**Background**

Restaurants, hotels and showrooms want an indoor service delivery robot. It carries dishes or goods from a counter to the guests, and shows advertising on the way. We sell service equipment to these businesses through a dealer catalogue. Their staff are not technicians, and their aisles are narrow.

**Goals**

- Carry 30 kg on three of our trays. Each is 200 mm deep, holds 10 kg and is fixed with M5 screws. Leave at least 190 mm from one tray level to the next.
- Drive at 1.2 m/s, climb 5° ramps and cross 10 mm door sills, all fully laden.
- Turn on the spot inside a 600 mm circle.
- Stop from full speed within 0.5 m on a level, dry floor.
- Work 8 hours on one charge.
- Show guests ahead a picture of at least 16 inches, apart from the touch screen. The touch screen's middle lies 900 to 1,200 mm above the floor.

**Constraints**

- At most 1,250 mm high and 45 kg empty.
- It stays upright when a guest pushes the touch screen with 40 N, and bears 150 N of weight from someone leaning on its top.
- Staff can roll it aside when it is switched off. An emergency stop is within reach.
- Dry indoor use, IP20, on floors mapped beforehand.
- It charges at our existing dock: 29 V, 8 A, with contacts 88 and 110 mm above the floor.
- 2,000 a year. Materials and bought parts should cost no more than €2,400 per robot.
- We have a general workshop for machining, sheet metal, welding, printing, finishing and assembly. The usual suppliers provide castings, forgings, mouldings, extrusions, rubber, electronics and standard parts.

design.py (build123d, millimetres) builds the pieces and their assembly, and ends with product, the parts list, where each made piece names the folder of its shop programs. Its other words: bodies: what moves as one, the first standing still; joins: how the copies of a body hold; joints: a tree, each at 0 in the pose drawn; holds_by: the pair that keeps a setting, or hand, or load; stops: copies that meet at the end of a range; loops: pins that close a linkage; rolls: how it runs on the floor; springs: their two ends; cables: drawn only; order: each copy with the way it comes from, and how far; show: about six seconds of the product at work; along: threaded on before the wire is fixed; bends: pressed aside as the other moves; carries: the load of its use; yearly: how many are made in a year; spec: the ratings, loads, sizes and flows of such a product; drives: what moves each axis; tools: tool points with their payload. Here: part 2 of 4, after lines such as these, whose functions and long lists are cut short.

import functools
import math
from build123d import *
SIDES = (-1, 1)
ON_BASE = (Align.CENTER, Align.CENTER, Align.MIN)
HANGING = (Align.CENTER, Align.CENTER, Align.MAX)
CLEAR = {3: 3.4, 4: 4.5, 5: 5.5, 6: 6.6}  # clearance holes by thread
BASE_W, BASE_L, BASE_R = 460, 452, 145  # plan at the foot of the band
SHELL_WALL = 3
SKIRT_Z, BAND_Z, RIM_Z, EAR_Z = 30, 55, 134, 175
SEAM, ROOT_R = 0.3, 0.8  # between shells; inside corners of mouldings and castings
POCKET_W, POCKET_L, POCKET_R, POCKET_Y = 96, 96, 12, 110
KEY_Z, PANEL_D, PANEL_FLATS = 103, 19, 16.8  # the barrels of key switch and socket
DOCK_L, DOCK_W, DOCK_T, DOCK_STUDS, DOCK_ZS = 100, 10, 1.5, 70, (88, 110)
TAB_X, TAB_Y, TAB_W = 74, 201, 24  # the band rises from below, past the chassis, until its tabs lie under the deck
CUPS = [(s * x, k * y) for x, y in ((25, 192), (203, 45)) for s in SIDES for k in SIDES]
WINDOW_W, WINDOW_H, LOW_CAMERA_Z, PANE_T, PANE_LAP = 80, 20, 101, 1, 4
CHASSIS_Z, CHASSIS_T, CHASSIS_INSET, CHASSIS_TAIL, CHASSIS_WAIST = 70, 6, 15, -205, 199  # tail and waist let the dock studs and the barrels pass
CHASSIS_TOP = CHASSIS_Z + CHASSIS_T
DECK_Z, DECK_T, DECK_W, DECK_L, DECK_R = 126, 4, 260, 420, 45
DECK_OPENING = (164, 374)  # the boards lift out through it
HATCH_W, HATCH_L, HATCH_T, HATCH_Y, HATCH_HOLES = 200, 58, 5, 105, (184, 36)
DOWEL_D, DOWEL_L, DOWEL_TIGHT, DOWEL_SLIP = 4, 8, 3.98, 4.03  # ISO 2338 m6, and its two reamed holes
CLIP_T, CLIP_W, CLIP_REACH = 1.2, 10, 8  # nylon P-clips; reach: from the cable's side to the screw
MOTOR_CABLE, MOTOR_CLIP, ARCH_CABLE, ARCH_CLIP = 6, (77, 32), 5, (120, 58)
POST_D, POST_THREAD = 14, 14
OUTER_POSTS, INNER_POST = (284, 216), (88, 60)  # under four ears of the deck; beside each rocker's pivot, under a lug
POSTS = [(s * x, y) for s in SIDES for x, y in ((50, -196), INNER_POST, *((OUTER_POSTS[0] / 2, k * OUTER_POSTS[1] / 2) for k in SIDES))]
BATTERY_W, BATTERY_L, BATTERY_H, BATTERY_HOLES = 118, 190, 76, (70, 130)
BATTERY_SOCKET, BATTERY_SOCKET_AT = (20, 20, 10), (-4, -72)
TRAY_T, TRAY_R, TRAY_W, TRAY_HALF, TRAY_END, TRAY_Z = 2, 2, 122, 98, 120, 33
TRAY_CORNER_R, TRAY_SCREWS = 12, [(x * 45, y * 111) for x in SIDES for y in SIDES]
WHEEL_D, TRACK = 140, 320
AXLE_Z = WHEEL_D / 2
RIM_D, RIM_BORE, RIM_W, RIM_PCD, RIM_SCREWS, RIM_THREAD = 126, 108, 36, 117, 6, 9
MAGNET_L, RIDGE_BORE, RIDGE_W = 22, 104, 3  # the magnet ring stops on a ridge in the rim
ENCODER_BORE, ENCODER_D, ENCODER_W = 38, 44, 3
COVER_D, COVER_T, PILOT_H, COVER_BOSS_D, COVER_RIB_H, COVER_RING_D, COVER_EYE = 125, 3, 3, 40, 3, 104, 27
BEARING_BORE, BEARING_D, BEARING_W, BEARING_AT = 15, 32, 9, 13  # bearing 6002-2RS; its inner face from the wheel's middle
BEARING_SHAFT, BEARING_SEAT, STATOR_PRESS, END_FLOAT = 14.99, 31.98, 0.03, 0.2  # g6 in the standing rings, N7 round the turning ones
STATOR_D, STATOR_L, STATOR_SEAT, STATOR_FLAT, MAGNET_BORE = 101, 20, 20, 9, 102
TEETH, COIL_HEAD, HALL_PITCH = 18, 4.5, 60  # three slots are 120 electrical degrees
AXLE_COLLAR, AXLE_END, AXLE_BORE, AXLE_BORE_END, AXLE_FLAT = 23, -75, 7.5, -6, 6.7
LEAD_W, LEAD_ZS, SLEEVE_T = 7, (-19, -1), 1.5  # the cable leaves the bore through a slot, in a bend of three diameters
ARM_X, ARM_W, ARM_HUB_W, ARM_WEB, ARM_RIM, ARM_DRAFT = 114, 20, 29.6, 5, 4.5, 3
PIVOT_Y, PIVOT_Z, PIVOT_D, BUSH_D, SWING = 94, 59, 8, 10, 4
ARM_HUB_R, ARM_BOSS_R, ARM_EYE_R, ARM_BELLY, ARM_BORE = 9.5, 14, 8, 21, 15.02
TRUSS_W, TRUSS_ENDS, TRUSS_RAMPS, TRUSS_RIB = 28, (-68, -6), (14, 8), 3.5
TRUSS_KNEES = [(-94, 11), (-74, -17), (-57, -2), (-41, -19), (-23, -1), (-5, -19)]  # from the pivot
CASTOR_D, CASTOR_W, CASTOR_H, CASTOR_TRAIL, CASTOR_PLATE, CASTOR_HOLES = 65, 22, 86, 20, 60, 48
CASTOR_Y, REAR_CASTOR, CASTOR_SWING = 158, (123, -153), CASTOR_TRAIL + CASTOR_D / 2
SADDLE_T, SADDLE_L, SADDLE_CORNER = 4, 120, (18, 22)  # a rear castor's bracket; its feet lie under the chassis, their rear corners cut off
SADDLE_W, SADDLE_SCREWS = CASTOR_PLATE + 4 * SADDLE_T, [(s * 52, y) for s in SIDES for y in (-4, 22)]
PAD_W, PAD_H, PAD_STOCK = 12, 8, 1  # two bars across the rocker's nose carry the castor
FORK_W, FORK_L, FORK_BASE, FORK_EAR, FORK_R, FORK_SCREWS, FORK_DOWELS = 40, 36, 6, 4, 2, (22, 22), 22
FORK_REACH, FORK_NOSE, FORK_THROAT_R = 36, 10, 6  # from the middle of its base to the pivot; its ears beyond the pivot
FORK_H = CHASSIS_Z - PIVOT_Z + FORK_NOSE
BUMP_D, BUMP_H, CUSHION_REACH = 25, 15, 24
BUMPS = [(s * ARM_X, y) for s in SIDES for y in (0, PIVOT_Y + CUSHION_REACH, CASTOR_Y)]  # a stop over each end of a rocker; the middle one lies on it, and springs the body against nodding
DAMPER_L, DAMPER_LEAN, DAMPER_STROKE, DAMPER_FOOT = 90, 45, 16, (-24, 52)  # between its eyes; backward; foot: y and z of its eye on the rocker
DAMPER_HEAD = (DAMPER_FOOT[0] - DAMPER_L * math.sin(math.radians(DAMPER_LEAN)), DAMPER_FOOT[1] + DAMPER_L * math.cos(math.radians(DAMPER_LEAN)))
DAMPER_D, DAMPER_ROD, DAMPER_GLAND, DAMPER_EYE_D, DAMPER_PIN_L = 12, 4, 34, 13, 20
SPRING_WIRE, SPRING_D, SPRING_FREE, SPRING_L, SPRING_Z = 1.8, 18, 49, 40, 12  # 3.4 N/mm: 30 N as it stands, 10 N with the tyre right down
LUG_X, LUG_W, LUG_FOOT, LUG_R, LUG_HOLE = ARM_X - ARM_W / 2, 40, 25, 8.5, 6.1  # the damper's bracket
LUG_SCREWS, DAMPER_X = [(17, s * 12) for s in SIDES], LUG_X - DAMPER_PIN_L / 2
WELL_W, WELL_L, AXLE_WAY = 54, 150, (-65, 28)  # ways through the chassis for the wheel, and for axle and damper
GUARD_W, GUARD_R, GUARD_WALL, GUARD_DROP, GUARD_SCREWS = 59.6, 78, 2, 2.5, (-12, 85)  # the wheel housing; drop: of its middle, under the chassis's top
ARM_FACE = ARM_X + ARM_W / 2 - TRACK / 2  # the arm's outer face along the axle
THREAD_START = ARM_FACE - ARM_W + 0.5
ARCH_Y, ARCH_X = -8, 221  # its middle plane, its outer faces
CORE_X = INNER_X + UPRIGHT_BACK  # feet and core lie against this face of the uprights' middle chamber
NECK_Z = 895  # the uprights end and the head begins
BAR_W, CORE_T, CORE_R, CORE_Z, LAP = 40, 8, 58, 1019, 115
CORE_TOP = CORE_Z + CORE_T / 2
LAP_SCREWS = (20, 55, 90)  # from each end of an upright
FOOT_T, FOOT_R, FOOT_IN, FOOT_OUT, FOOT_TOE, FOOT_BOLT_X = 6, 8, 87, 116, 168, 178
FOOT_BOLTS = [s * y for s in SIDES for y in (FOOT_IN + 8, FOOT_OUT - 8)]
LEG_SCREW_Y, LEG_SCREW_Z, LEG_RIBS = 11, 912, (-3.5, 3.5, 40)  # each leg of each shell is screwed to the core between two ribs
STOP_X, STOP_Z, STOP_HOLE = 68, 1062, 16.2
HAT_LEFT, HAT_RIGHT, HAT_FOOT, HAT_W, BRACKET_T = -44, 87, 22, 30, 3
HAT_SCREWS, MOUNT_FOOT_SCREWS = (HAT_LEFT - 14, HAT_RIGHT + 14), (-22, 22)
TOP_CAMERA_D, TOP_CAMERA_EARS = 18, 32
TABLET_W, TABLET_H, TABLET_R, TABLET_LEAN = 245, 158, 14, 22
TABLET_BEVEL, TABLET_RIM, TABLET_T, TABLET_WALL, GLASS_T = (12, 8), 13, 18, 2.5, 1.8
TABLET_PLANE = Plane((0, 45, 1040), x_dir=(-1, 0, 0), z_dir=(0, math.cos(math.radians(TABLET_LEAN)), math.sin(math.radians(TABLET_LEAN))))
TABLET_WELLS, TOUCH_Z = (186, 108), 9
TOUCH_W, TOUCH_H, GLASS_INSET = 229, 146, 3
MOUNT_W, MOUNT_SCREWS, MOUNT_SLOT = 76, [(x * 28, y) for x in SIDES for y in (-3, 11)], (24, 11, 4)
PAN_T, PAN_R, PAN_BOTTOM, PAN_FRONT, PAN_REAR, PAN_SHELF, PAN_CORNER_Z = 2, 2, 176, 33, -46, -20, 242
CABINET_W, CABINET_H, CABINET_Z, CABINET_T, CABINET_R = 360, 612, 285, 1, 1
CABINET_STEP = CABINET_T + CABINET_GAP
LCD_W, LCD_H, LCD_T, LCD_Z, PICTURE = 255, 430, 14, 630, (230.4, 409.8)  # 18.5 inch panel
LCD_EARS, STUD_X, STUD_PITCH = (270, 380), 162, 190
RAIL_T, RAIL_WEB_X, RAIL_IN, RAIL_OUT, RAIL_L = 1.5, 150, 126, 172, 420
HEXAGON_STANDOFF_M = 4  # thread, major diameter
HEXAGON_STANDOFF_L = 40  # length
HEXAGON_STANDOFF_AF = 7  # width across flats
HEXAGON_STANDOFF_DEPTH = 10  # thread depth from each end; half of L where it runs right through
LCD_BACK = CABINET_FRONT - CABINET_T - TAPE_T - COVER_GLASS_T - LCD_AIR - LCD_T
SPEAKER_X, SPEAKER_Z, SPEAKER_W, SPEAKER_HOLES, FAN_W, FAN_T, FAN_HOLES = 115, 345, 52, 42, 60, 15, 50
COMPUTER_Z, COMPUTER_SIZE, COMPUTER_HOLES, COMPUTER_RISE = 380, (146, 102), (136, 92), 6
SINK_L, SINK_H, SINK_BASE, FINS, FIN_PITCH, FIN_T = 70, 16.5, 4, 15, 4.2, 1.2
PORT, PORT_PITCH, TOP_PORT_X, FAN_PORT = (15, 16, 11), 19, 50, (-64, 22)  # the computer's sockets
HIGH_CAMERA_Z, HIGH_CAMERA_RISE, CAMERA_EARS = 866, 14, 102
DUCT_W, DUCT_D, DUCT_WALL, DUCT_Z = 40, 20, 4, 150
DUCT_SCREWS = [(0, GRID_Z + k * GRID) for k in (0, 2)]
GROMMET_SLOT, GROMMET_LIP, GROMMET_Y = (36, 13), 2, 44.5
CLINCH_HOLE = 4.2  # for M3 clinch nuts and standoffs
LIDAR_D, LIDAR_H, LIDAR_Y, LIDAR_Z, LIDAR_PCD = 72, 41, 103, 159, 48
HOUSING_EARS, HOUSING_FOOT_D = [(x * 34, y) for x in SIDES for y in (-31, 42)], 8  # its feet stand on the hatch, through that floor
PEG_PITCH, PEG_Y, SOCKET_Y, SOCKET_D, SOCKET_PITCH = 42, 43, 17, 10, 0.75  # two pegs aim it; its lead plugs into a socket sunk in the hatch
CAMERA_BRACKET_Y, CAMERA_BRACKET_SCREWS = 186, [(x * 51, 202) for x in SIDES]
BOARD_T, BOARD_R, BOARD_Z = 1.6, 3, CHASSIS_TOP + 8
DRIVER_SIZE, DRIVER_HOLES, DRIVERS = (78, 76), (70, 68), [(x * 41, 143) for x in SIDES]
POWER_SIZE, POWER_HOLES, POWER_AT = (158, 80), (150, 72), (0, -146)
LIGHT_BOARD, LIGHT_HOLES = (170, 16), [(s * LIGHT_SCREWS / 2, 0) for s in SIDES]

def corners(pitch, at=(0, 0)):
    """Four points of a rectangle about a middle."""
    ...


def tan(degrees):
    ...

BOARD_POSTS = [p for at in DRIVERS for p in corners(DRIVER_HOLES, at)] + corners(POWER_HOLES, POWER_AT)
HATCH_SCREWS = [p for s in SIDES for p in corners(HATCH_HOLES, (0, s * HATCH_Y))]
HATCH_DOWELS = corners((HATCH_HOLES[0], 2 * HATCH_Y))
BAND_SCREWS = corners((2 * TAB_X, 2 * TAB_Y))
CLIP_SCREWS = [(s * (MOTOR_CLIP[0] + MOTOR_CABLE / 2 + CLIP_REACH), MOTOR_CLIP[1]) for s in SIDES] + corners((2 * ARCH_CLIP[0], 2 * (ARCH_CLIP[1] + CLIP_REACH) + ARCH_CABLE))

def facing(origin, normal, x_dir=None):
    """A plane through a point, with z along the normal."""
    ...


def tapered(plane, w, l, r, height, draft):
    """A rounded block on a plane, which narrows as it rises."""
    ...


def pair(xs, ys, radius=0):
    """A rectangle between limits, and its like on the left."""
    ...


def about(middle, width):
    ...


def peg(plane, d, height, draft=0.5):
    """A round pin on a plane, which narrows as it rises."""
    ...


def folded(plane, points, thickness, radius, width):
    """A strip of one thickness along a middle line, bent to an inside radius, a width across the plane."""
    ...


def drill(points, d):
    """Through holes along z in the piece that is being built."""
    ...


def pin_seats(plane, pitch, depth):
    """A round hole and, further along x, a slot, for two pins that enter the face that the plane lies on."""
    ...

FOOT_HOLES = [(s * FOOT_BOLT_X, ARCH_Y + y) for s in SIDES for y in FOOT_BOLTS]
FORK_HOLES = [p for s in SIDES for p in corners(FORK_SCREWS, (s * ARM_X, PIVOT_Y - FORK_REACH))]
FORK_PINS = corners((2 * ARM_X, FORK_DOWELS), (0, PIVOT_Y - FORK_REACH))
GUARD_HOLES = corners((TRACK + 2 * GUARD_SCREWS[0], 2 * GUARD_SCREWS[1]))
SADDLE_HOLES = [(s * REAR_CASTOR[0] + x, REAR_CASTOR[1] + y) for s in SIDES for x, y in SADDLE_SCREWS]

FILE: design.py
LUG_HOLES = [(s * (LUG_X + x), DAMPER_HEAD[0] + y) for s in SIDES for x, y in LUG_SCREWS]


def make_chassis_plate():
    with BuildPart() as plate:
        with BuildSketch() as outline:
            RectangleRounded(BASE_W - 2 * CHASSIS_INSET, BASE_L - 2 * CHASSIS_INSET, BASE_R - CHASSIS_INSET)
            add(pair(about(TRACK / 2, WELL_W), about(0, WELL_L), 8), mode=Mode.SUBTRACT)
            with BuildSketch(mode=Mode.SUBTRACT) as ways:
                Rectangle(BATTERY_W + 5, BATTERY_L + 8)
                add(pair((0, TRACK / 2), AXLE_WAY))
                add(pair(about(ARM_X, ARM_W + 4), (PIVOT_Y, CASTOR_Y)))  # the rockers' noses
                add(pair(about(ARM_X, CASTOR_PLATE + 6), (CASTOR_Y - CASTOR_PLATE / 2 - 4, BASE_L)))  # front castors
                add(pair(about(REAR_CASTOR[0], SADDLE_W + 2 * SADDLE_T + 1), (-BASE_L, REAR_CASTOR[1] + CASTOR_PLATE / 2 + 3)))  # the rear ones' brackets
                for s in SIDES:  # the band's tabs
                    add(pair(about(TAB_X, TAB_W + 4), (s * (TAB_Y - 10), s * BASE_L)))
                add(pair((0, TAB_X), (-BASE_L, CHASSIS_TAIL)))
                add(pair((CHASSIS_WAIST, BASE_W), about(ARCH_Y, PANEL_D + 8)))
                fillet(ways.vertices(), 5)
            fillet(outline.vertices().filter_by(lambda v: abs(v.X) > ARM_X and abs(v.Y) > CASTOR_Y), 3)
        extrude(amount=CHASSIS_T)
        drill(FOOT_HOLES, 6)
        drill(POSTS, CLEAR[6])
        drill(FORK_HOLES, CLEAR[5])
        drill(FORK_PINS, DOWEL_TIGHT)
        drill(SADDLE_HOLES + LUG_HOLES + TRAY_SCREWS, 5)
        drill(CUPS + CAMERA_BRACKET_SCREWS + GUARD_HOLES, 4)
        drill(BOARD_POSTS, 3)
    return plate.part


def make_deck():
    with BuildPart() as deck:
        with BuildSketch() as outline:
            RectangleRounded(DECK_W, DECK_L, DECK_R)
            with GridLocations(0, OUTER_POSTS[1], 1, 2):
                SlotCenterToCenter(OUTER_POSTS[0], 2 * POST_D)
            fillet(outline.vertices().filter_by(lambda v: abs(abs(v.X) - DECK_W / 2) < 0.01 and abs(abs(v.Y) - OUTER_POSTS[1] / 2) < 2 * POST_D), 6)
            RectangleRounded(*DECK_OPENING, 4, mode=Mode.SUBTRACT)
            with Locations(*[(s * INNER_POST[0], INNER_POST[1]) for s in SIDES]):
                Circle(POST_D / 2 + 1)
        extrude(amount=DECK_T)
        drill(POSTS + BUMPS, CLEAR[6])
        drill(HATCH_DOWELS, DOWEL_TIGHT)
        drill(HATCH_SCREWS + CLIP_SCREWS + BAND_SCREWS, 4)
    return deck.part


def hatch_blank():
    with BuildPart() as blank:
        with BuildSketch() as outline:
            with Locations((0, HATCH_Y)):
                Rectangle(HATCH_W, HATCH_L)
            with Locations((0, POCKET_Y)):
                Rectangle(POCKET_W + 2 * SHELL_WALL, POCKET_L + 2 * SHELL_WALL)
            fillet(outline.vertices(), 6)
        extrude(amount=HATCH_T)
    return blank.part


def make_hatch():  # it bridges the deck and carries a lidar
    with BuildPart() as hatch:
        add(hatch_blank())
        drill([(0, LIDAR_Y + SOCKET_Y)], SOCKET_D)
        drill(corners(HATCH_HOLES, (0, HATCH_Y)), CLEAR[4])
        drill([(x, LIDAR_Y + y) for x, y in HOUSING_EARS], 4)
        add(pin_seats(facing((0, HATCH_Y, 0), (0, 0, -1)), HATCH_HOLES[0], HATCH_T), mode=Mode.SUBTRACT)  # the deck's dowels
        add(pin_seats(facing((0, LIDAR_Y + PEG_Y, HATCH_T), (0, 0, 1)), PEG_PITCH, HATCH_T), mode=Mode.SUBTRACT)  # the lidar housing's pegs
    return hatch.part


def guard_body(wall=0):
    """The drum over a wheel, standing on z = 0; with a wall, its room."""
    with BuildPart() as drum:
        with Locations(facing((0, 0, -GUARD_DROP), (1, 0, 0))):
            Cylinder(GUARD_R - wall, 2 * GUARD_W)
        add(tapered(Plane.XY, GUARD_W - 2 * wall, 3 * GUARD_R, 1, GUARD_R, 1), mode=Mode.INTERSECT)
        fillet(drum.edges().filter_by(GeomType.LINE, reverse=True), 4 - wall)
    return drum.part


def guard_notch():
    """The axle's way through the inner wall."""
    with BuildPart() as notch:
        add(tapered(Plane((-GUARD_W / 2, 0, 0)), 12, 36, 1, 18, 5))
    return notch.part


def make_wheel_housing():
    x, y = GUARD_SCREWS
    with BuildPart() as housing:
        with BuildSketch(), Locations((x, 0)):
            RectangleRounded(26, 2 * y + 14, 6)
        extrude(amount=GUARD_WALL)
        add(guard_body())
        add([guard_body(GUARD_WALL), guard_notch()], mode=Mode.SUBTRACT)
        drill([(x, s * y) for s in SIDES], CLEAR[4])
    return housing.part


def make_battery_tray():
    y, low, high = TRAY_HALF - TRAY_T / 2, TRAY_T / 2, CHASSIS_Z - TRAY_Z - TRAY_T / 2
    with BuildPart() as tray:
        add(folded(Plane.YZ, [(-TRAY_END, high), (-y, high), (-y, low), (y, low), (y, high), (TRAY_END, high)], TRAY_T, TRAY_R, TRAY_W))
        fillet(tray.edges().filter_by(Axis.Z).filter_by(lambda e: abs(e.center().Y) > TRAY_END - 1), TRAY_CORNER_R)
        drill(TRAY_SCREWS + corners(BATTERY_HOLES), CLEAR[5])
    return tray.part


def make_camera_bracket():
    t, lens = BRACKET_T / 2, LOW_CAMERA_Z - CHASSIS_TOP
    with BuildPart() as bracket:
        add(folded(Plane.YZ, [(24, t), (t, t), (t, lens + 14)], BRACKET_T, BRACKET_T, CAMERA_EARS + 14))
        drill([(x, y - CAMERA_BRACKET_Y) for x, y in CAMERA_BRACKET_SCREWS], CLEAR[4])
        with BuildSketch(Plane.XZ), Locations((0, lens)):
            SlotOverall(24, 12)
            with GridLocations(CAMERA_EARS, 0, 2, 1):
                Circle(1.5)
        extrude(amount=-BRACKET_T, mode=Mode.SUBTRACT)
    return bracket.part


def fork_section():
    """The pivot bracket's channel, with its base on y = 0."""
    with BuildSketch() as section:
        Rectangle(FORK_W, FORK_H, align=(Align.CENTER, Align.MIN))
        with Locations((0, FORK_BASE)):
            RectangleRounded(FORK_W - 2 * FORK_EAR, 2 * FORK_H, FORK_R, align=(Align.CENTER, Align.MIN), mode=Mode.SUBTRACT)
        fillet(section.vertices().filter_by(lambda v: v.Y < 1 or v.Y > FORK_H - 1), 1)
    return section.sketch


FORK_THROAT, FORK_HEEL = about(FORK_REACH, FORK_L)


def make_pivot_bracket():  # the pivot lies on y = 0, where the base is cut away for the rocker's hub
    with BuildPart() as fork:
        extrude(Plane.XZ.offset(FORK_NOSE) * fork_section(), amount=-FORK_NOSE - FORK_HEEL)
        with BuildSketch():
            RectangleRounded(FORK_W - 2 * FORK_EAR, 2 * FORK_THROAT, FORK_THROAT_R)
        extrude(amount=FORK_H, mode=Mode.SUBTRACT)
        drill(corners(FORK_SCREWS, (0, FORK_REACH)), 5)
        add(pin_seats(facing((0, FORK_REACH, 0), (0, 0, -1), (0, 1, 0)), FORK_DOWELS, FORK_BASE), mode=Mode.SUBTRACT)
        with Locations(facing((0, 0, CHASSIS_Z - PIVOT_Z), (1, 0, 0))):
            Cylinder(PIVOT_D / 2 + 0.015, FORK_W, mode=Mode.SUBTRACT)
    return fork.part


def make_castor_bracket():  # z = 0 lies on the castor's plate
    toe, wall, high, low = SADDLE_L / 2, (SADDLE_W - SADDLE_T) / 2, SADDLE_T / 2, CHASSIS_Z - CASTOR_H - SADDLE_T / 2
    with BuildPart() as bracket:
        add(folded(Plane.XZ, [(-toe, low), (-wall, low), (-wall, high), (wall, high), (wall, low), (toe, low)], SADDLE_T, SADDLE_T, CASTOR_PLATE))
        with BuildSketch():
            with Locations((toe, -CASTOR_PLATE / 2)):
                Polygon((0, 0), (0, SADDLE_CORNER[1]), (-SADDLE_CORNER[0], 0), align=None)
            mirror(about=Plane.YZ)
        extrude(amount=-CASTOR_H, mode=Mode.SUBTRACT)
        drill(corners((CASTOR_HOLES,) * 2), 5)
        drill(SADDLE_SCREWS, CLEAR[5])
    return bracket.part


LUG_H = DAMPER_HEAD[1] - CHASSIS_TOP


def make_damper_bracket():
    t, top = BRACKET_T / 2, LUG_H + LUG_R
    with BuildPart() as bracket:
        add(folded(Plane.XZ, [(LUG_FOOT, t), (t, t), (t, top)], BRACKET_T, BRACKET_T, LUG_W))
        with BuildSketch(Plane.YZ) as side:
            Polygon((0, 0), (LUG_W / 2, 0), (LUG_W / 2, 5 * BRACKET_T), (LUG_R, top), (0, top), align=None)
            mirror(about=Plane.YZ)
            fillet(side.vertices().group_by(Axis.Y)[-1], LUG_R)
        extrude(amount=LUG_FOOT, mode=Mode.INTERSECT)
        drill(LUG_SCREWS, CLEAR[5])
        with Locations(facing((BRACKET_T, 0, LUG_H), (1, 0, 0))):
            Hole(LUG_HOLE / 2, BRACKET_T)
    return bracket.part


def make_upright_foot():
    t, shoulder = FOOT_T / 2, EAR_Z - CHASSIS_TOP
    with BuildPart() as foot:
        add(folded(Plane.XZ, [(FOOT_TOE - CORE_X, t), (t, t), (t, shoulder + LAP)], FOOT_T, FOOT_R, 2 * FOOT_OUT))
        with BuildSketch(Plane.YZ) as side:  # two legs round the key switch, and a tongue for the upright
            Polygon((0, 44), (22, 44), (FOOT_IN, 26), (FOOT_IN, -1), (FOOT_OUT, -1), (FOOT_OUT, 36), (FOOT_OUT - 16, 50), (BAR_W / 2 + 3, 66), (BAR_W / 2 + 3, shoulder),
                    (BAR_W / 2, shoulder), (BAR_W / 2, shoulder + LAP - 6), (BAR_W / 2 - 3, shoulder + LAP), (0, shoulder + LAP), align=None)
            mirror(about=Plane.YZ)
            fillet(side.vertices().filter_by(lambda v: 20 < v.Y < 70 and abs(v.X) > 1), 8)
        extrude(amount=BASE_W, both=True, mode=Mode.INTERSECT)
        drill([(FOOT_BOLT_X - CORE_X, y) for y in FOOT_BOLTS], CLEAR[6])
        with Locations(*[facing((0, 0, shoulder + z), (1, 0, 0)) for z in LAP_SCREWS]):
            Cylinder(2.5, 3 * FOOT_T, mode=Mode.SUBTRACT)
    return foot.part


def make_crossbar_core():
    x = CORE_X + CORE_T / 2
    with BuildPart() as core:
        add(folded(Plane.XZ, [(-x, NECK_Z - LAP - CORE_Z), (-x, 0), (x, 0), (x, NECK_Z - LAP - CORE_Z)], CORE_T, CORE_R - CORE_T / 2, BAR_W))
        drill([(at, 0) for at in HAT_SCREWS + MOUNT_FOOT_SCREWS], 4)
        with Locations(*[facing((0, 0, NECK_Z - z - CORE_Z), (1, 0, 0)) for z in LAP_SCREWS]):
            Cylinder(2.5, 2 * ARCH_X, mode=Mode.SUBTRACT)
        with Locations(*[facing((0, s * LEG_SCREW_Y, LEG_SCREW_Z - CORE_Z), (1, 0, 0)) for s in SIDES]):
            Cylinder(2, 2 * ARCH_X, mode=Mode.SUBTRACT)
    return core.part


def make_stop_bracket():
    low, high = BRACKET_T / 2, STOP_Z - CORE_TOP - BRACKET_T / 2
    with BuildPart() as hat:
        add(folded(Plane.XZ, [(HAT_LEFT - HAT_FOOT, low), (HAT_LEFT, low), (HAT_LEFT, high), (HAT_RIGHT, high), (HAT_RIGHT, low), (HAT_RIGHT + HAT_FOOT, low)], BRACKET_T, BRACKET_T, HAT_W))
        drill([(x, 0) for x in HAT_SCREWS], CLEAR[4])
        drill([(STOP_X, 0)], STOP_HOLE)
        drill([(0, 0)], TOP_CAMERA_D + 0.5)
        drill([(s * TOP_CAMERA_EARS / 2, 0) for s in SIDES], CLEAR[3])
    return hat.part


def make_tablet_bracket():
    seat = Plane(Pos(0, -ARCH_Y, -CORE_TOP) * TABLET_PLANE.location)
    tip, t = seat.from_local_coords((0, 19, -BRACKET_T / 2)), BRACKET_T / 2
    with BuildPart() as bracket:
        add(folded(Plane.YZ, [(-BAR_W / 2 + 6, t), (tip.Y + (tip.Z - t) * tan(TABLET_LEAN), t), (tip.Y, tip.Z)], BRACKET_T, BRACKET_T, MOUNT_W))
        drill([(x, 0) for x in MOUNT_FOOT_SCREWS], CLEAR[4])
        with BuildSketch(seat):
            with Locations(*MOUNT_SCREWS):
                Circle(1.5)
            with Locations((0, MOUNT_SLOT[2])):
                SlotOverall(*MOUNT_SLOT[:2])
        extrude(amount=-BRACKET_T, mode=Mode.SUBTRACT)
    return bracket.part


def make_display_rail():
    low, high = RAIL_T / 2, LCD_BACK - PAN_FRONT - CABINET_T - RAIL_T / 2
    with BuildPart() as rail:
        add(folded(Plane.XZ, [(RAIL_OUT, low), (RAIL_WEB_X, low), (RAIL_WEB_X, high), (RAIL_IN, high)], RAIL_T, RAIL_T, RAIL_L))
        drill([(STUD_X, k * STUD_PITCH) for k in (-1, 0, 1)], CLEAR[4] + 0.5)
        drill([(LCD_EARS[0] / 2, s * LCD_EARS[1] / 2) for s in SIDES], CLINCH_HOLE)
    return rail.part


def make_dock_strip():
    with BuildPart() as strip:
        with BuildSketch():
            SlotOverall(DOCK_L, DOCK_W)
        extrude(amount=DOCK_T)
        drill([(s * DOCK_STUDS / 2, 0) for s in SIDES], 3)
    return strip.part


DUCT_L = CABINET_Z + CABINET_STEP - GROMMET_LIP - SEAM - DUCT_Z


def make_cable_duct():
    with BuildPart() as duct:
        with BuildSketch():
            RectangleRounded(DUCT_W, DUCT_D, DUCT_WALL + 0.5)
            RectangleRounded(DUCT_W - 2 * DUCT_WALL, DUCT_D - 2 * DUCT_WALL, 0.5, mode=Mode.SUBTRACT)
        extrude(amount=DUCT_L)
        with Locations(*[facing((0, -DUCT_D / 2, z - DUCT_Z), (0, -1, 0)) for _, z in DUCT_SCREWS]):
            Hole(2, DUCT_WALL + 1)
    return duct.part


# ======== Turned pieces
def turned(*profile):
    """A half section (r, z) revolved about z."""
    with BuildPart() as part:
        with BuildSketch(Plane.XZ):
            Polygon(*profile, align=None)
        revolve(axis=Axis.Z)
    return part.part


def ring(bore, outside, z0, z1, edge=0.0):
    """A plain ring, with its outer edges chamfered."""
    a, b = bore / 2, outside / 2
    return turned((a, z0), (b - edge, z0), (b, z0 + edge), (b, z1 - edge), (b - edge, z1), (a, z1)) if edge else turned((a, z0), (b, z0), (b, z1), (a, z1))


def blind_thread(plane, d, pitch, depth, point=140):
    """A tapped hole into the face that the plane lies on, drilled 3 pitches deeper."""
    core, deep = (d - pitch) / 2, depth + 3 * pitch
    return plane.location * turned((0, 0), (d / 2, 0), (d / 2, -depth), (core, -depth), (core, -deep), (0, -deep - core / tan(point / 2)))


POST_L = DECK_Z - CHASSIS_TOP


def make_post():
    with BuildPart() as post:
        add(ring(0, POST_D, 0, POST_L, 0.5))
        add([blind_thread(facing((0, 0, z), (0, 0, way)), 6, 1, POST_THREAD) for z, way in ((0, -1), (POST_L, 1))], mode=Mode.SUBTRACT)
    return post.part


# ======== Hub motor: z runs outward along the axle from the wheel's middle, +x is forward
BEARING_END = BEARING_AT + BEARING_W
SPACER_L = -BEARING_END - ARM_FACE
HUB_END = BEARING_AT - END_FLOAT  # the inner bearing alone locates the wheel
FLAT_ZS = ((ARM_FACE - ARM_W / 2 - 5, ARM_FACE - ARM_W / 2 + 5), (0, HUB_END))


def make_axle():
    seat, hub, ground, bore = BEARING_SHAFT / 2, STATOR_SEAT / 2, (STATOR_SEAT + STATOR_PRESS) / 2, AXLE_BORE / 2
    with BuildPart() as axle:
        add(turned((bore, AXLE_END + 0.5), (bore + 0.5, AXLE_END), (5.3, AXLE_END), (6, AXLE_END + 0.7), (6, THREAD_START - 2), (5.3, THREAD_START - 2), (5.3, THREAD_START), (seat - 0.5, THREAD_START), (seat, THREAD_START + 0.5),
                   (seat, -BEARING_AT), (hub, -BEARING_AT), (hub, -3), (AXLE_COLLAR / 2, -3), (AXLE_COLLAR / 2, 0), (ground, 0), (ground, HUB_END - 0.5), (hub - 0.5, HUB_END), (seat, HUB_END),
                   (seat, BEARING_END - 0.5), (seat - 0.5, BEARING_END), (0, BEARING_END), (0, AXLE_BORE_END + bore / tan(70)), (bore, AXLE_BORE_END)))
        for height, (z0, z1) in zip((AXLE_FLAT, STATOR_FLAT), FLAT_ZS):  # for the set screw, for the stator
            with Locations((height, 0, z0)):
                Box(5, STATOR_SEAT, z1 - z0, align=(Align.MIN, Align.CENTER, Align.MIN), mode=Mode.SUBTRACT)
        with BuildSketch(facing((0, 0, sum(LEAD_ZS) / 2), (1, 0, 0), (0, 0, 1))):  # the cable leaves the bore here, in its jacket
            SlotOverall(LEAD_ZS[1] - LEAD_ZS[0], LEAD_W)
        extrude(amount=AXLE_COLLAR, mode=Mode.SUBTRACT)
    return axle.part


def make_axle_spacer():
    with BuildPart() as spacer:
        add(ring(BEARING_BORE + 0.2, 20, 0, SPACER_L, 0.3))
    return spacer.part


RIM_HOLES = [(RIM_PCD / 2 * math.cos(a), RIM_PCD / 2 * math.sin(a)) for a in (2 * math.pi * k / RIM_SCREWS for k in range(RIM_SCREWS))]


def make_rim():
    with BuildPart() as rim:
        add(ring(RIM_BORE, RIM_D, -RIM_W / 2, RIM_W / 2))
        chamfer(rim.edges().filter_by(GeomType.CIRCLE), 0.5)
        add(ring(RIDGE_BORE, RIM_BORE, -MAGNET_L / 2 - RIDGE_W, -MAGNET_L / 2))
        add([blind_thread(facing((x, y, s * RIM_W / 2), (0, 0, s)), 4, 0.7, RIM_THREAD) for x, y in RIM_HOLES for s in SIDES], mode=Mode.SUBTRACT)
    return rim.part


def make_tyre():
    half, shoulder = RIM_W / 2 - 0.5, WHEEL_D / 2 - 1.5
    with BuildPart() as tyre:
        with BuildSketch(Plane.XZ) as section:
            with BuildLine():
                Polyline((shoulder, -half), (RIM_D / 2, -half), (RIM_D / 2, half), (shoulder, half))
                ThreePointArc((shoulder, half), (WHEEL_D / 2, 0), (shoulder, -half))
            make_face()
            fillet(section.vertices().group_by(Axis.X)[-1], 3)
        revolve(axis=Axis.Z)
    return tyre.part


SEAT_IN, SEAT_OUT = BEARING_AT - RIM_W / 2, BEARING_END - RIM_W / 2  # the bearing's seat in a cover, whose z = 0 lies on the rim
PILOT_D, ENCODER_SEAT = RIM_BORE - 0.06, ENCODER_BORE - 0.06


def cover_casting(stock=0.0):
    """The hub cover; with stock, as it leaves the die."""
    top, lean = COVER_T + COVER_RIB_H, tan(3)
    bore, boss, pilot, grip = BEARING_SEAT / 2 - stock, COVER_BOSS_D / 2, PILOT_D / 2 + stock, COVER_RING_D / 2
    seat = [(bore, SEAT_IN - stock), (bore - 0.3, SEAT_OUT - stock)] if stock else [(bore + 0.5, SEAT_IN), (bore, SEAT_IN + 0.5), (bore, SEAT_OUT)]
    spigot = [(pilot + 0.1, -stock), (pilot, -PILOT_H)] if stock else [(pilot, 0), (pilot, 0.5 - PILOT_H), (pilot - 0.5, -PILOT_H)]
    step, neck = SEAT_IN + ENCODER_W, ENCODER_SEAT / 2
    nose = [(boss, SEAT_IN - stock)] if stock else [(boss + 0.25, step), (neck, step), (neck, SEAT_IN + 0.3), (neck - 0.3, SEAT_IN)]  # it centres the encoder ring
    with BuildPart() as cover:
        add(turned(*seat, (COVER_EYE / 2, seat[-1][1]), (COVER_EYE / 2, top), (boss, top), (boss + 3 * lean, COVER_T), (grip - 3.5, COVER_T), (grip - 3.2, top), (grip - 3 * lean, top), (grip, COVER_T),
                   (COVER_D / 2 + stock, COVER_T), (COVER_D / 2 + stock, -stock), *spigot, (PILOT_D / 2 - 3, -PILOT_H), (PILOT_D / 2 - 3.3, 0), (boss + 0.4, 0), *nose))
        with BuildSketch(Plane.XY.offset(COVER_T)), PolarLocations((boss + grip) / 2 - 1.5, RIM_SCREWS):
            Rectangle(grip - boss - 0.5, 3)
        extrude(amount=COVER_RIB_H - 0.5, taper=5)
        fillet(cover.edges().filter_by(lambda e: abs(e.center().Z - COVER_T) < 0.01 and math.hypot((e @ 0).X, (e @ 0).Y) < grip + 1), ROOT_R)
    return cover.part

def make_hub_cover():
    with BuildPart() as cover:
        add(cover_casting())
        drill(RIM_HOLES, CLEAR[4])
    return cover.part


# ======== Swing arm, the rocker: it lies in XY with its pivot on the origin, +x forward
ARM_AXLE, ARM_CASTOR, ARM_EYE = ((y - PIVOT_Y, z - PIVOT_Z) for y, z in ((0, AXLE_Z), (CASTOR_Y, CASTOR_H), DAMPER_FOOT))
ARM_BOLTS = corners((CASTOR_HOLES,) * 2, (ARM_CASTOR[0], 0))


def arm_pad(x):
    """The ends of the face that meets the buffer at x, flat, at the end of the swing."""
    return [tuple(Vector(at, DECK_Z - BUMP_H - PIVOT_Z).rotate(Axis.Z, -math.copysign(SWING, x)))[:2] for at in about(x, BUMP_D + 2)]


def arm_casting():
    (ax, ay), (cx, cy), (ex, ey) = ARM_AXLE, ARM_CASTOR, ARM_EYE
    (heel, toe), crown = about(cx, CASTOR_PLATE - 4), DECK_Z - BUMP_H - PIVOT_Z
    with BuildSketch() as beam:  # it dips under the pivot bracket, and arches over the castor's swing
        bends = [(-45, -ARM_BELLY), (5, -ARM_BELLY), (11, -5), (heel - 5, 10), (7, crown), (-18, 2), (-57, 0), (ax + 10, ay + 1)]
        Polygon((ex, ey - 6), *bends[:4], (heel - 4, cy + 1), (toe, cy + 1), (toe, cy + 10), *arm_pad(cx)[::-1], (CUSHION_REACH + BUMP_D / 2, crown), bends[4], (3, 6),
                *bends[5:], *arm_pad(ax)[::-1], (ax - 10, ay), (ex - 3, ey + 5), align=None)
        fillet([beam.vertices().sort_by_distance((*at, 0))[0] for at in bends], ARM_RIM + 3)
        fillet([beam.vertices().sort_by_distance((*at, 0))[0] for at in (*arm_pad(ax), *arm_pad(cx), (heel - 4, cy + 1))], 2.5)
    with BuildSketch() as pocket:
        add(beam.sketch)
        offset(amount=-ARM_RIM)
        for at, r in ((ARM_AXLE, ARM_BOSS_R), (ARM_EYE, ARM_EYE_R), ((0, 0), ARM_HUB_R)):
            with Locations(at):
                Circle(r + 0.3, mode=Mode.SUBTRACT)
        for a, b in zip(TRUSS_KNEES, TRUSS_KNEES[1:]):
            SlotCenterPoint((Vector(a) + Vector(b)) / 2, b, TRUSS_RIB, mode=Mode.SUBTRACT)
        offset(amount=-2)  # no corner of a pocket is sharper than R2
        offset(amount=2 + ((TRUSS_W - ARM_W) / 2 + 1) * tan(ARM_DRAFT + 1))  # their draft runs on to the truss's face
    with BuildPart() as arm:
        extrude(beam.sketch, amount=TRUSS_W / 2, taper=ARM_DRAFT / 2)
        extrude(Pos(0, 0, TRUSS_W / 2) * pocket.sketch, amount=(TRUSS_W - ARM_WEB) / 2, dir=(0, 0, -1), taper=ARM_DRAFT + 1, mode=Mode.SUBTRACT)
        with BuildSketch(Plane.XZ):  # tail and nose are narrower
            for s, end, ramp in zip(SIDES, TRUSS_ENDS, TRUSS_RAMPS):
                Polygon(*[(end, TRUSS_W / 2), (end + s * ramp, ARM_W / 2 - 1), (s * BASE_L, ARM_W / 2 - 1), (s * BASE_L, TRUSS_W / 2)][::s], align=None)
        extrude(amount=BASE_L, both=True, mode=Mode.SUBTRACT)
        fillet(arm.edges().filter_by(lambda e: all(abs((e @ t).Z - ARM_WEB / 2) < 0.01 for t in (0, 1))), ROOT_R)
        add(peg(Plane((ex, ey, 0)), 2 * ARM_EYE_R, ARM_W / 2, ARM_DRAFT / 2))
        add(peg(Plane((ax, ay, 0)), 2 * ARM_BOSS_R, ARM_W / 2, ARM_DRAFT / 2))
        add(peg(Plane.XY, 2 * ARM_HUB_R, ARM_HUB_W / 2, ARM_DRAFT / 2))
        add([tapered(Plane((x, cy + PAD_H / 2 - PAD_STOCK, 0)), PAD_W, PAD_H, 1, CASTOR_PLATE / 2, 1.2) for x in about(cx, CASTOR_HOLES)])
        add(peg(facing((ax, ay, ARM_W / 2), (0, 0, -1)), BEARING_BORE - 0.6, ARM_W / 2, ARM_DRAFT - 1), mode=Mode.SUBTRACT)
        add(peg(facing((ex, ey, ARM_W / 2), (0, 0, -1)), 4.5, ARM_W / 2, ARM_DRAFT), mode=Mode.SUBTRACT)
        add(peg(facing((0, 0, ARM_HUB_W / 2), (0, 0, -1)), BUSH_D - 1, ARM_HUB_W / 2, ARM_DRAFT), mode=Mode.SUBTRACT)
        mirror(about=Plane.XY)
    return arm.part


def make_swing_arm():
    with BuildPart() as arm:
        add(arm_casting())
        with Locations((*ARM_CASTOR, 0)):  # the castor's seat is milled
            Box(CASTOR_PLATE + 2, 3, CASTOR_PLATE + 2, align=(Align.CENTER, Align.MAX, Align.CENTER), mode=Mode.SUBTRACT)
        with Locations(*[facing((x, ARM_CASTOR[1], z), (0, -1, 0)) for x, z in ARM_BOLTS]):
            Hole(2.5, PAD_H)
        for at, d, wide in ((ARM_AXLE, ARM_BORE, ARM_W), ((0, 0), BUSH_D, ARM_HUB_W)):
            with Locations(*[facing((*at, s * wide / 2), (0, 0, s)) for s in SIDES]):
                CounterSinkHole(d / 2, d / 2 + 0.5, wide, 90)
        drill([ARM_EYE], 6)
        with Locations(facing((*ARM_AXLE, 0), (-1, 0, 0))):  # set screw
            Cylinder(3, ARM_BOSS_R + 1, align=ON_BASE, mode=Mode.SUBTRACT)
    return arm.part


# ======== Circuit boards, bare
def bare_board(size, holes):
    with BuildPart() as board:
        with BuildSketch():
            RectangleRounded(*size, BOARD_R)
        extrude(amount=BOARD_T)
        drill(holes, 3.2)
    return board.part


def make_driver_board():
    return bare_board(DRIVER_SIZE, corners(DRIVER_HOLES))


def make_power_board():
    return bare_board(POWER_SIZE, corners(POWER_HOLES))


def make_light_board():
    return bare_board(LIGHT_BOARD, LIGHT_HOLES)


# ======== Standard parts
HEADS = {"ISO4762": {4: (7, 4, 3), 5: (8.5, 5, 4), 6: (10, 6, 5)}, "ISO7380": {3: (5.7, 1.65, 2), 4: (7.6, 2.2, 2.5), 5: (9.5, 2.75, 3), 6: (10.5, 3.3, 4)},
         "ISO10642": {5: (11.2, 3.1, 3)}, "ISO7045": {3: (5.6, 2.4, 0)}, "TAPPING": {2.9: (5.5, 2.4, 0)}, "ISO4026": {6: (6, 0, 3)}}  # head, height, key


@functools.cache
def make_screw(standard, d, length):
    head, high, key = HEADS[standard][d]
    r, h = d / 2, head / 2
    tip = [(0, -length), (0.1 * d, -length), (r, 0.8 * d - length)] if standard == "TAPPING" else [(0, -length), (0.4 * d, -length), (r, 0.1 * d - length)]
    crown = {"ISO4762": [(r, 0), (h, 0), (h, 0.9 * high), (0.9 * h, high)], "ISO7380": [(r, 0), (h, 0), (h, 0.15 * high), (0.9 * h, 0.4 * high), (0.42 * h, high)], "ISO10642": [(r, -high), (h, 0)],
             "ISO4026": [(r, 0)]}.get(standard, [(r, 0), (h, 0), (h, 0.5 * high), (0.6 * h, high)])
    with BuildPart() as screw:
        add(turned(*tip, *crown, (0, crown[-1][1])))
        with BuildSketch(Plane.XY.offset(crown[-1][1])):
            if key:
                RegularPolygon(key / 2, 6, major_radius=False)
            else:
                Rectangle(0.5 * head, 0.12 * head)
                Rectangle(0.12 * head, 0.5 * head)
        extrude(amount=-0.55 * (high or d), mode=Mode.SUBTRACT)
    return screw.part


@functools.cache
def make_nut(d, flats, high, collar=0):
    with BuildPart() as nut:
        with BuildSketch():
            RegularPolygon(flats / 2, 6, major_radius=False)
        extrude(amount=high)
        if collar:
            Cylinder(0.45 * flats, high + collar, align=ON_BASE)
        Hole(d / 2)
    return nut.part


def make_shoulder_screw(length):  # ISO 7379, 8 across, M6
    with BuildPart() as screw:
        add(turned((0, -11), (2.5, -11), (3, -10.5), (3, -2.6), (2.3, -2.6), (2.3, 0), (PIVOT_D / 2 - 0.01, 0), (PIVOT_D / 2 - 0.01, length), (6.5, length), (6.5, length + 5.5), (0, length + 5.5)))
        with BuildSketch(Plane.XY.offset(length + 5.5)):
            RegularPolygon(2, 6, major_radius=False)
        extrude(amount=-3.3, mode=Mode.SUBTRACT)
    return screw.part


def make_bush():
    return turned((PIVOT_D / 2 + 0.02, -9), (BUSH_D / 2 - 0.3, -9), (BUSH_D / 2 + 0.02, -8.2), (BUSH_D / 2 + 0.02, 0), (7.5, 0), (7.5, 1), (PIVOT_D / 2 + 0.02, 1))


def make_bump_buffer():
    with BuildPart() as buffer:
        Cone(BUMP_D / 2 - 2, BUMP_D / 2, BUMP_H, align=HANGING)
        fillet(buffer.edges().group_by(Axis.Z)[0], 1.5)
        Cylinder(BUMP_D / 2 - 1, 2, align=HANGING, mode=Mode.SUBTRACT)
    return buffer.part


def make_bump_stud():
    return turned((0, -2), (BUMP_D / 2 - 1, -2), (BUMP_D / 2 - 1, 0), (3, 0), (3, 17.4), (2.4, 18), (0, 18))


def make_axle_sleeve():
    bore, outside = MOTOR_CABLE / 2, AXLE_BORE / 2
    return turned((bore + 0.8, -SLEEVE_T), (5.5, -SLEEVE_T), (5.5, 0), (outside, 0), (outside, 8), (bore, 8), (bore, 0))


RING_TERMINAL_HOLE = 3.2  # hole in the ring
RING_TERMINAL_B = 6.6  # ring's outer diameter
RING_TERMINAL_T = 0.8  # ring thickness
RING_TERMINAL_F = 5.5  # from the stud's axis to the sleeve
RING_TERMINAL_H = 10.5  # sleeve length
RING_TERMINAL_BARREL = 4.0  # barrel's outer diameter; its bore is BARREL - 2 T
RING_TERMINAL_BARRELL = 4.8  # barrel length
RING_TERMINAL_SLEEVE = 4.9  # sleeve diameter before crimping


def make_ring_terminal_terminal():
    with BuildPart() as terminal:
        with BuildSketch():
            Circle(RING_TERMINAL_B / 2)
            with Locations((RING_TERMINAL_F / 2 - 0.1, 0)):
                Rectangle(RING_TERMINAL_F - 0.2, 0.85 * RING_TERMINAL_BARREL)  # the neck, which runs into the barrel
            Circle(RING_TERMINAL_HOLE / 2, mode=Mode.SUBTRACT)
        extrude(amount=RING_TERMINAL_T)
        with BuildSketch(Plane.YZ.offset(RING_TERMINAL_F - 0.8)):
            with Locations((0, RING_TERMINAL_BARREL / 2)):
                Circle(RING_TERMINAL_BARREL / 2)
                Circle(RING_TERMINAL_BARREL / 2 - RING_TERMINAL_T, mode=Mode.SUBTRACT)
        extrude(amount=RING_TERMINAL_BARRELL)
    return terminal.part


def make_ring_terminal_sleeve():
    with BuildPart() as sleeve:
        with BuildSketch(Plane.YZ.offset(RING_TERMINAL_F)):
            with Locations((0, RING_TERMINAL_BARREL / 2)):
                Circle(RING_TERMINAL_SLEEVE / 2)
                Circle(RING_TERMINAL_BARREL / 2 + 0.03, mode=Mode.SUBTRACT)
        extrude(amount=RING_TERMINAL_H)
        fillet(sleeve.edges().filter_by(GeomType.CIRCLE).group_by(Axis.X)[-1].sort_by(SortBy.RADIUS)[-1], 0.2)
    return sleeve.part


def make_lidar_socket():
    return turned((0, -6), (4.5, -6), (4.5, -2), (6.5, -2), (6.5, 0), (SOCKET_D / 2, 0), (SOCKET_D / 2, HATCH_T - 0.5), (3.5, HATCH_T - 0.5), (3.5, -1), (0, -1))


def make_pane(w, h, t):
    with BuildPart() as pane:
        with BuildSketch():
            RectangleRounded(w, h, 3)
        extrude(amount=t)
    return pane.part


def make_hexagon_standoff_standoff():
    up = (Align.CENTER, Align.CENTER, Align.MIN)
    with BuildPart() as standoff:
        Cylinder(0.59 * HEXAGON_STANDOFF_AF, HEXAGON_STANDOFF_L, align=up)
        chamfer(standoff.edges().filter_by(GeomType.CIRCLE), 0.08 * HEXAGON_STANDOFF_AF)  # turned ends, which cut the hexagon's corners
        with BuildSketch():
            RegularPolygon(HEXAGON_STANDOFF_AF / 2, 6, major_radius=False, rotation=30)
        extrude(amount=HEXAGON_STANDOFF_L, mode=Mode.INTERSECT)
        with Locations((0, 0, 0), (0, 0, HEXAGON_STANDOFF_L - HEXAGON_STANDOFF_DEPTH)):
            Cylinder(HEXAGON_STANDOFF_M / 2, HEXAGON_STANDOFF_DEPTH, align=up, mode=Mode.SUBTRACT)  # threads, at their major diameter
    return standoff.part


def make_clinch_nut():
    return turned((1.5, -0.9), (CLINCH_HOLE / 2, -0.9), (CLINCH_HOLE / 2, 0), (3.15, 0), (3.15, 1.5), (1.5, 1.5))


def make_cable_clip(d):
    """A P-clip, drawn shut: the cable runs along y, the screw stands at +x."""
    r, screw = d / 2 + CLIP_T, d / 2 + CLIP_REACH
    with BuildPart() as clip:
        with BuildSketch(Plane.XZ):
            Rectangle(screw + CLIP_W / 2, 2 * CLIP_T, align=Align.MIN)
            with Locations((0, r)):
                Circle(r)
                Circle(d / 2, mode=Mode.SUBTRACT)
        extrude(amount=CLIP_W / 2, both=True)
        fillet(clip.edges().filter_by(Axis.Z).group_by(Axis.X)[-1], 4)
        drill([(screw, 0)], 4.4)
    return clip.part


def make_grommet():
    with BuildPart() as grommet:
        for z in (-GROMMET_LIP, CABINET_T):
            with BuildSketch(Plane.XY.offset(z)):
                SlotOverall(*(size + 2 * GROMMET_LIP for size in GROMMET_SLOT))
            extrude(amount=GROMMET_LIP)
        with BuildSketch():
            SlotOverall(*GROMMET_SLOT)
        extrude(amount=CABINET_T)
        with BuildSketch():
            SlotOverall(*(size - 2 * GROMMET_LIP for size in GROMMET_SLOT))
        extrude(amount=2 * GROMMET_LIP, both=True, mode=Mode.SUBTRACT)
    return grommet.part


def make_board_post():
    with BuildPart() as post:
        with BuildSketch():
            RegularPolygon(2.75, 6, major_radius=False)
        extrude(amount=BOARD_Z - CHASSIS_TOP)
        Cylinder(1.5, 6, align=HANGING)
        with Locations((0, 0, BOARD_Z - CHASSIS_TOP)):
            Hole(1.5, 6)
    return post.part


CASTOR_AXLE = (-CASTOR_TRAIL, 0, CASTOR_D / 2 - CASTOR_H)


def make_castor_plate():
    with BuildPart() as plate:
        with BuildSketch():
            RectangleRounded(CASTOR_PLATE, CASTOR_PLATE, 5)
        extrude(amount=-2)
        drill(corners((CASTOR_HOLES,) * 2), 6.2)
        add(turned((0, -2), (14.4, -2), (18.4, -5.6), (4, -5.6), (4, -12.2), (5.8, -12.2), (3.6, -14), (0, -14)))  # upper race and king pin
    return plate.part


def make_castor_fork():
    leg = CASTOR_W / 2 + 3.5
    with BuildPart() as fork:
        add(folded(Plane.YZ, [(-leg, -CASTOR_H), (-leg, -11), (leg, -11), (leg, -CASTOR_H)], 2, 3, 80))
        with BuildSketch(Plane.XZ):
            with Locations((CASTOR_AXLE[0], CASTOR_AXLE[2])):
                Circle(7.8)
            with Locations((0, -14)):
                Rectangle(40, 8)
            make_hull()
        extrude(amount=CASTOR_D, both=True, mode=Mode.INTERSECT)
        add(turned((0, -10), (20, -10), (18.4, -5.7), (0, -5.7)))  # lower race
        Cylinder(4.1, 30, mode=Mode.SUBTRACT)
        with Locations(facing(CASTOR_AXLE, (0, 1, 0))):
            Cylinder(3, 2 * leg + 2)
            with Locations(*[(0, 0, s * (leg + 2)) for s in SIDES]):  # the axle is riveted
                Cylinder(5, 2)
    return fork.part


def make_castor_wheel():
    r, w = CASTOR_D / 2, CASTOR_W / 2
    flank = [(3.1, w + 2.3), (7.4, w + 2.3), (7.4, 4), (r - 9, 4), (r - 7, w), (r, w)]
    with BuildPart() as wheel:
        add(facing(CASTOR_AXLE, (0, 1, 0)).location * turned(*[(x, -z) for x, z in flank], *flank[::-1]))
        fillet(wheel.edges().filter_by(GeomType.CIRCLE).group_by(SortBy.RADIUS)[-1], 3)
    return wheel.part


def damper_half(profile, eye_z):
    """A turned half of the spring damper with its bushed eye. The damper stands on its lower eye, and the pins run along x."""
    with BuildPart() as half:
        add(turned(*profile))
        with Locations(facing((0, 0, eye_z), (1, 0, 0))):
            add(ring(PIVOT_D + 0.05, DAMPER_EYE_D, *about(0, DAMPER_PIN_L - 0.3), 0.5))
    return half.part


SEAT_R, SPIGOT_R = SPRING_D / 2, SPRING_D / 2 - SPRING_WIRE - 0.2


def make_damper_rod():
    rod, end = DAMPER_ROD / 2, DAMPER_GLAND + 1.5 * DAMPER_STROKE
    return damper_half([(0, 5), (4, 5), (4, SPRING_Z - 2), (SEAT_R, SPRING_Z - 2), (SEAT_R, SPRING_Z), (SPIGOT_R, SPRING_Z), (SPIGOT_R, SPRING_Z + 3), (rod, SPRING_Z + 3), (rod, end), (0, end)], 0)


def make_damper_tube():
    bore, tube, seat, floor = DAMPER_ROD / 2 + 0.03, DAMPER_D / 2, SPRING_Z + SPRING_L, DAMPER_GLAND + 2.5 * DAMPER_STROKE
    return damper_half([(0, floor), (bore, floor), (bore, DAMPER_GLAND), (tube, DAMPER_GLAND), (tube, seat - 3), (SPIGOT_R, seat - 3), (SPIGOT_R, seat), (SEAT_R, seat), (SEAT_R, seat + 4), (tube, seat + 4),
                        (tube, DAMPER_L - 9), (4, DAMPER_L - 9), (4, DAMPER_L - 5), (0, DAMPER_L - 5)], DAMPER_L)


# ======== Bought units
def make_stator():
    """Eighteen wound teeth on a pressed spider; three slot mouths are widened for the Hall sensors."""
    with BuildPart() as stator:
        with BuildSketch(Plane.XY.offset(-STATOR_L / 2)):
            Circle(STATOR_D / 2)
            Circle(STATOR_D / 2 - 20, mode=Mode.SUBTRACT)
            with PolarLocations(STATOR_D / 2, TEETH):
                Rectangle(6, 2.5, mode=Mode.SUBTRACT)
            with PolarLocations(STATOR_D / 2, 3, -HALL_PITCH, 3 * HALL_PITCH):
                Rectangle(3.6, 4.2, mode=Mode.SUBTRACT)
        extrude(amount=STATOR_L)
        add([ring(STATOR_SEAT, 30, 0, BEARING_AT - 2), ring(28, STATOR_D - 38, 4, 7)])
        with Locations((STATOR_FLAT, 0, 0)):
            Box(3, 10, BEARING_AT - 2, align=(Align.MIN, Align.CENTER, Align.MIN))
    return stator.part


def make_windings():
    with BuildPart() as coils:
        with PolarLocations(STATOR_D / 2 - 10.5, TEETH, 180 / TEETH):
            Box(12, 10, STATOR_L + 2 * COIL_HEAD)
        add([ring(STATOR_D - 37, STATOR_D - 31, -STATOR_L / 2 - 2.5, STATOR_L / 2 + 2.5)])
        add(ring(STATOR_D - 40, STATOR_D, -STATOR_L / 2, 0), mode=Mode.SUBTRACT)
        split(bisect_by=Plane.XY.offset(-STATOR_L / 2), keep=Keep.BOTTOM)
    return coils.part


SENSOR_Z = -STATOR_L / 2 - COIL_HEAD


def make_sensor_board():
    """It lies on the inner coil heads and joins the windings. Its Hall sensors stand at the air gap, its reader beside the encoder ring."""
    with BuildPart() as board:
        add(ring(ENCODER_D + 1, STATOR_D - 1, SENSOR_Z - BOARD_T, SENSOR_Z))
        split(bisect_by=Plane.YZ.offset(6))
        with Locations((0, 0, SENSOR_Z)), PolarLocations(STATOR_D / 2 - 0.95, 3, -HALL_PITCH, 3 * HALL_PITCH):
            Box(0.4, 3, COIL_HEAD, align=ON_BASE)
            with Locations((0, 0, COIL_HEAD)):
                Box(1.5, 4, 3, align=ON_BASE)
        with Locations((0, 0, SENSOR_Z)), PolarLocations(ENCODER_D / 2 + 2.1, 1, HALL_PITCH):
            Box(3, 5, 1.5, align=ON_BASE)
    return board.part


def make_magnet_ring():
    with BuildPart() as magnets:
        add(ring(MAGNET_BORE, RIM_BORE - 0.1, -MAGNET_L / 2, MAGNET_L / 2))
        with PolarLocations(MAGNET_BORE / 2, 20):
            Box(3, 1.5, MAGNET_L, mode=Mode.SUBTRACT)
    return magnets.part


def make_battery():
    with BuildPart() as pack:
        Box(BATTERY_W, BATTERY_L, BATTERY_H, align=ON_BASE)
        fillet(pack.edges(), 4)
        with Locations((*BATTERY_SOCKET_AT, BATTERY_H)):  # keyed power socket, open to the front
            Box(*BATTERY_SOCKET, align=ON_BASE)
        with Locations(*corners(BATTERY_HOLES)):
            Cylinder(2.5, 10, align=ON_BASE, mode=Mode.SUBTRACT)
    return pack.part


LIDAR_HOLES = [(LIDAR_PCD / 2 * math.cos(a), LIDAR_PCD / 2 * math.sin(a)) for a in (math.radians(90 + 120 * k) for k in range(3))]


def make_lidar():
    r = LIDAR_D / 2
    with BuildPart() as lidar:
        add(turned((0, 0), (r, 0), (r, 18), (r - 2, 19), (r - 4, LIDAR_H - 7), (r - 3, LIDAR_H - 6), (r - 3, LIDAR_H), (0, LIDAR_H)))
        fillet(lidar.edges().group_by(Axis.Z)[-1], 4)
        with Locations(*LIDAR_HOLES):
            Cylinder(1.5, 7, align=ON_BASE, mode=Mode.SUBTRACT)
    return lidar.part


def make_depth_camera():
    with BuildPart() as camera:
        with BuildSketch():
            RectangleRounded(90, 25, 8)
        extrude(amount=25)
        with BuildSketch():
            SlotCenterToCenter(CAMERA_EARS, 10)
        extrude(amount=2)
        drill([(s * CAMERA_EARS / 2, 0) for s in SIDES], CLEAR[3])
        with Locations(*[(x, 0, 25) for x in (-28, -8, 10, 28)]):
            Hole(4.5, 1)
    return camera.part


def make_top_camera():
    with BuildPart() as camera:
        Box(TOP_CAMERA_EARS + 10, 24, 14, align=HANGING)
        add(ring(0, TOP_CAMERA_D, 0, 11, 0.5))
        with GridLocations(TOP_CAMERA_EARS, 0, 2, 1):
            Hole(1.5, 6)
    return camera.part


def make_touch_screen():
    with BuildPart() as screen:
        with BuildSketch(Plane.XY.offset(TOUCH_Z)):
            RectangleRounded(TOUCH_W, TOUCH_H, 4)
        extrude(amount=TABLET_T - GLASS_T - TOUCH_Z)
        with BuildSketch(Plane.XY.offset(TABLET_T - GLASS_T)):
            RectangleRounded(TABLET_W - 2 * GLASS_INSET, TABLET_H - 2 * GLASS_INSET, TABLET_R - GLASS_INSET)
        extrude(amount=GLASS_T)
        with Locations(*[(x, y, TOUCH_Z) for x, y in corners(TABLET_WELLS)]):
            Cylinder(1.5, 6.5, align=ON_BASE, mode=Mode.SUBTRACT)
    return screen.part


def make_display():
    with BuildPart() as display:
        Box(LCD_W, LCD_H, LCD_T, align=ON_BASE)
        with BuildSketch(), GridLocations(0, LCD_EARS[1], 1, 2):
            RectangleRounded(LCD_EARS[0] + 12, 14, 3)
        extrude(amount=1.5)
        drill(corners(LCD_EARS), CLEAR[3])
    return display.part


FAN_SCREWS = corners((FAN_HOLES,) * 2)


def make_computer():
    edge = (COMPUTER_SIZE[1] - PORT[1]) / 2
    with BuildPart() as computer:
        Box(*COMPUTER_SIZE, BOARD_T, align=ON_BASE)
        drill(corners(COMPUTER_HOLES), 3.2)
        with Locations((0, 0, BOARD_T)):
            Box(SINK_L, FAN_W, SINK_BASE, align=ON_BASE)  # heat sink, open to both sides
            with GridLocations(0, FIN_PITCH, 1, FINS):
                Box(SINK_L, FIN_T, SINK_H, align=ON_BASE)
            with Locations(*FAN_SCREWS):
                Cylinder(3, SINK_H, align=ON_BASE)
            with Locations(*[(k * PORT_PITCH / 2, -edge) for k in range(-5, 6, 2)], *[(s * TOP_PORT_X, edge) for s in SIDES]):  # sockets
                Box(*PORT, align=ON_BASE)
            with Locations(FAN_PORT):
                Box(10, 6, PORT[2], align=ON_BASE)
        with Locations(*[(x, y, BOARD_T + SINK_H) for x, y in FAN_SCREWS]):
            Hole(1.5, 8)
    return computer.part


def make_speaker():
    with BuildPart() as speaker:
        with BuildSketch():
            RectangleRounded(SPEAKER_W, SPEAKER_W, 5)
        extrude(amount=1.5)
        add(turned((0, 1.5), (23.5, 1.5), (14, 19), (20, 19), (20, 33), (0, 33)))
        add(turned((0, 0), (22, 0), (7, 9), (0, 6)), mode=Mode.SUBTRACT)
        drill(corners((SPEAKER_HOLES,) * 2), CLEAR[3])
    return speaker.part


def make_fan():
    with BuildPart() as fan:
        with BuildSketch():
            RectangleRounded(FAN_W, FAN_W, 4)
            Circle(FAN_W / 2 - 1.5, mode=Mode.SUBTRACT)
        extrude(amount=FAN_T)
        with Locations((0, 0, FAN_T)):
            Cylinder(13, FAN_T - 2, align=HANGING)
            with PolarLocations(FAN_W / 4, 4):
                Box(FAN_W / 2 - 1, 3, 2, align=HANGING)
        with Locations((0, 0, FAN_T / 2)), PolarLocations(19, 7):
            Box(15, 11, 1, rotation=(40, 0, 0))
        drill(corners((FAN_HOLES,) * 2), CLEAR[3])
    return fan.part


def make_panel_part(keyed):
    """The key switch or the charging socket: a flange on a barrel with an M19 x 1 thread and two flats."""
    with BuildPart() as part:
        add(turned((0, -24), (8, -24), (8, -14), (PANEL_D / 2, -14), (PANEL_D / 2, 0), (12, 0), (12, 1), (10.5, 2.5), (7.5, 2.5), (7.5, 1.5), (0, 1.5)))
        with GridLocations(PANEL_FLATS + 4, 0, 2, 1):
            Box(4, PANEL_D, 14, align=HANGING, mode=Mode.SUBTRACT)
        if keyed:
            Box(2, 9, 16, mode=Mode.SUBTRACT)
        else:
            add(ring(0, 14, -8, 2), mode=Mode.SUBTRACT)
            with Locations((0, 0, -8)), PolarLocations(3.5, 3, 90):
                Cylinder(1.25, 7, align=ON_BASE)
    return part.part


def make_stop_body():
    return turned((0, -9.5), (8, -9.5), (8, 0), (10, 0), (10, 4), (9, 5), (6.7, 5), (6.7, 0), (0, 0))


def make_stop_nut():
    with BuildPart() as nut:
        add(ring(16, 20, -6, -2))
        with Locations((0, 0, -4)), PolarLocations(10, 12):
            Cylinder(1, 4, mode=Mode.SUBTRACT)
    return nut.part


def make_stop_head():
    with BuildPart() as head:
        add(turned((0, 4.2), (6.6, 4.2), (6.6, 13), (15, 13), (15, 27), (0, 27)))
        fillet(head.edges().group_by(Axis.Z)[-1], 3)
        with Locations((0, 0, 20)), PolarLocations(16, 12):  # grip for the twist release
            Cylinder(1.8, 14, mode=Mode.SUBTRACT)
    return head.part


def make_stop_contacts():
    with BuildPart() as contacts:
        with Locations((0, 0, -9.5)):
            Box(20, 20, 6, align=HANGING)
            with GridLocations(8.8, 0, 2, 1):
                Box(8.5, 17.8, 18.5, align=HANGING)
            with GridLocations(8.8, 13.3, 2, 2):
                Box(2.8, 0.5, 24.5, align=HANGING)
    return contacts.part


# ======== Where things sit
UP, DOWN, FORWARD, BACK = (0, 0, 1), (0, 0, -1), (0, 1, 0), (0, -1, 0)
FLIP = Rot(180, 0, 0)


def on(z, points, way=UP):
    """Places on a level, with z along a way."""
    return [facing((x, y, z), way).location for x, y in points]


def across(y, points, way):
    """Places (x, z) on an upright plane, with z along a way."""
    return [facing((x, y, z), way).location for x, z in points]


def sideways(x, points, outward):
    """Places (y, z) on both sides of the robot, with z outward (1) or inward (-1)."""
    return [facing((s * x, y, z), (s * outward, 0, 0)).location for s in SIDES for y, z in points]
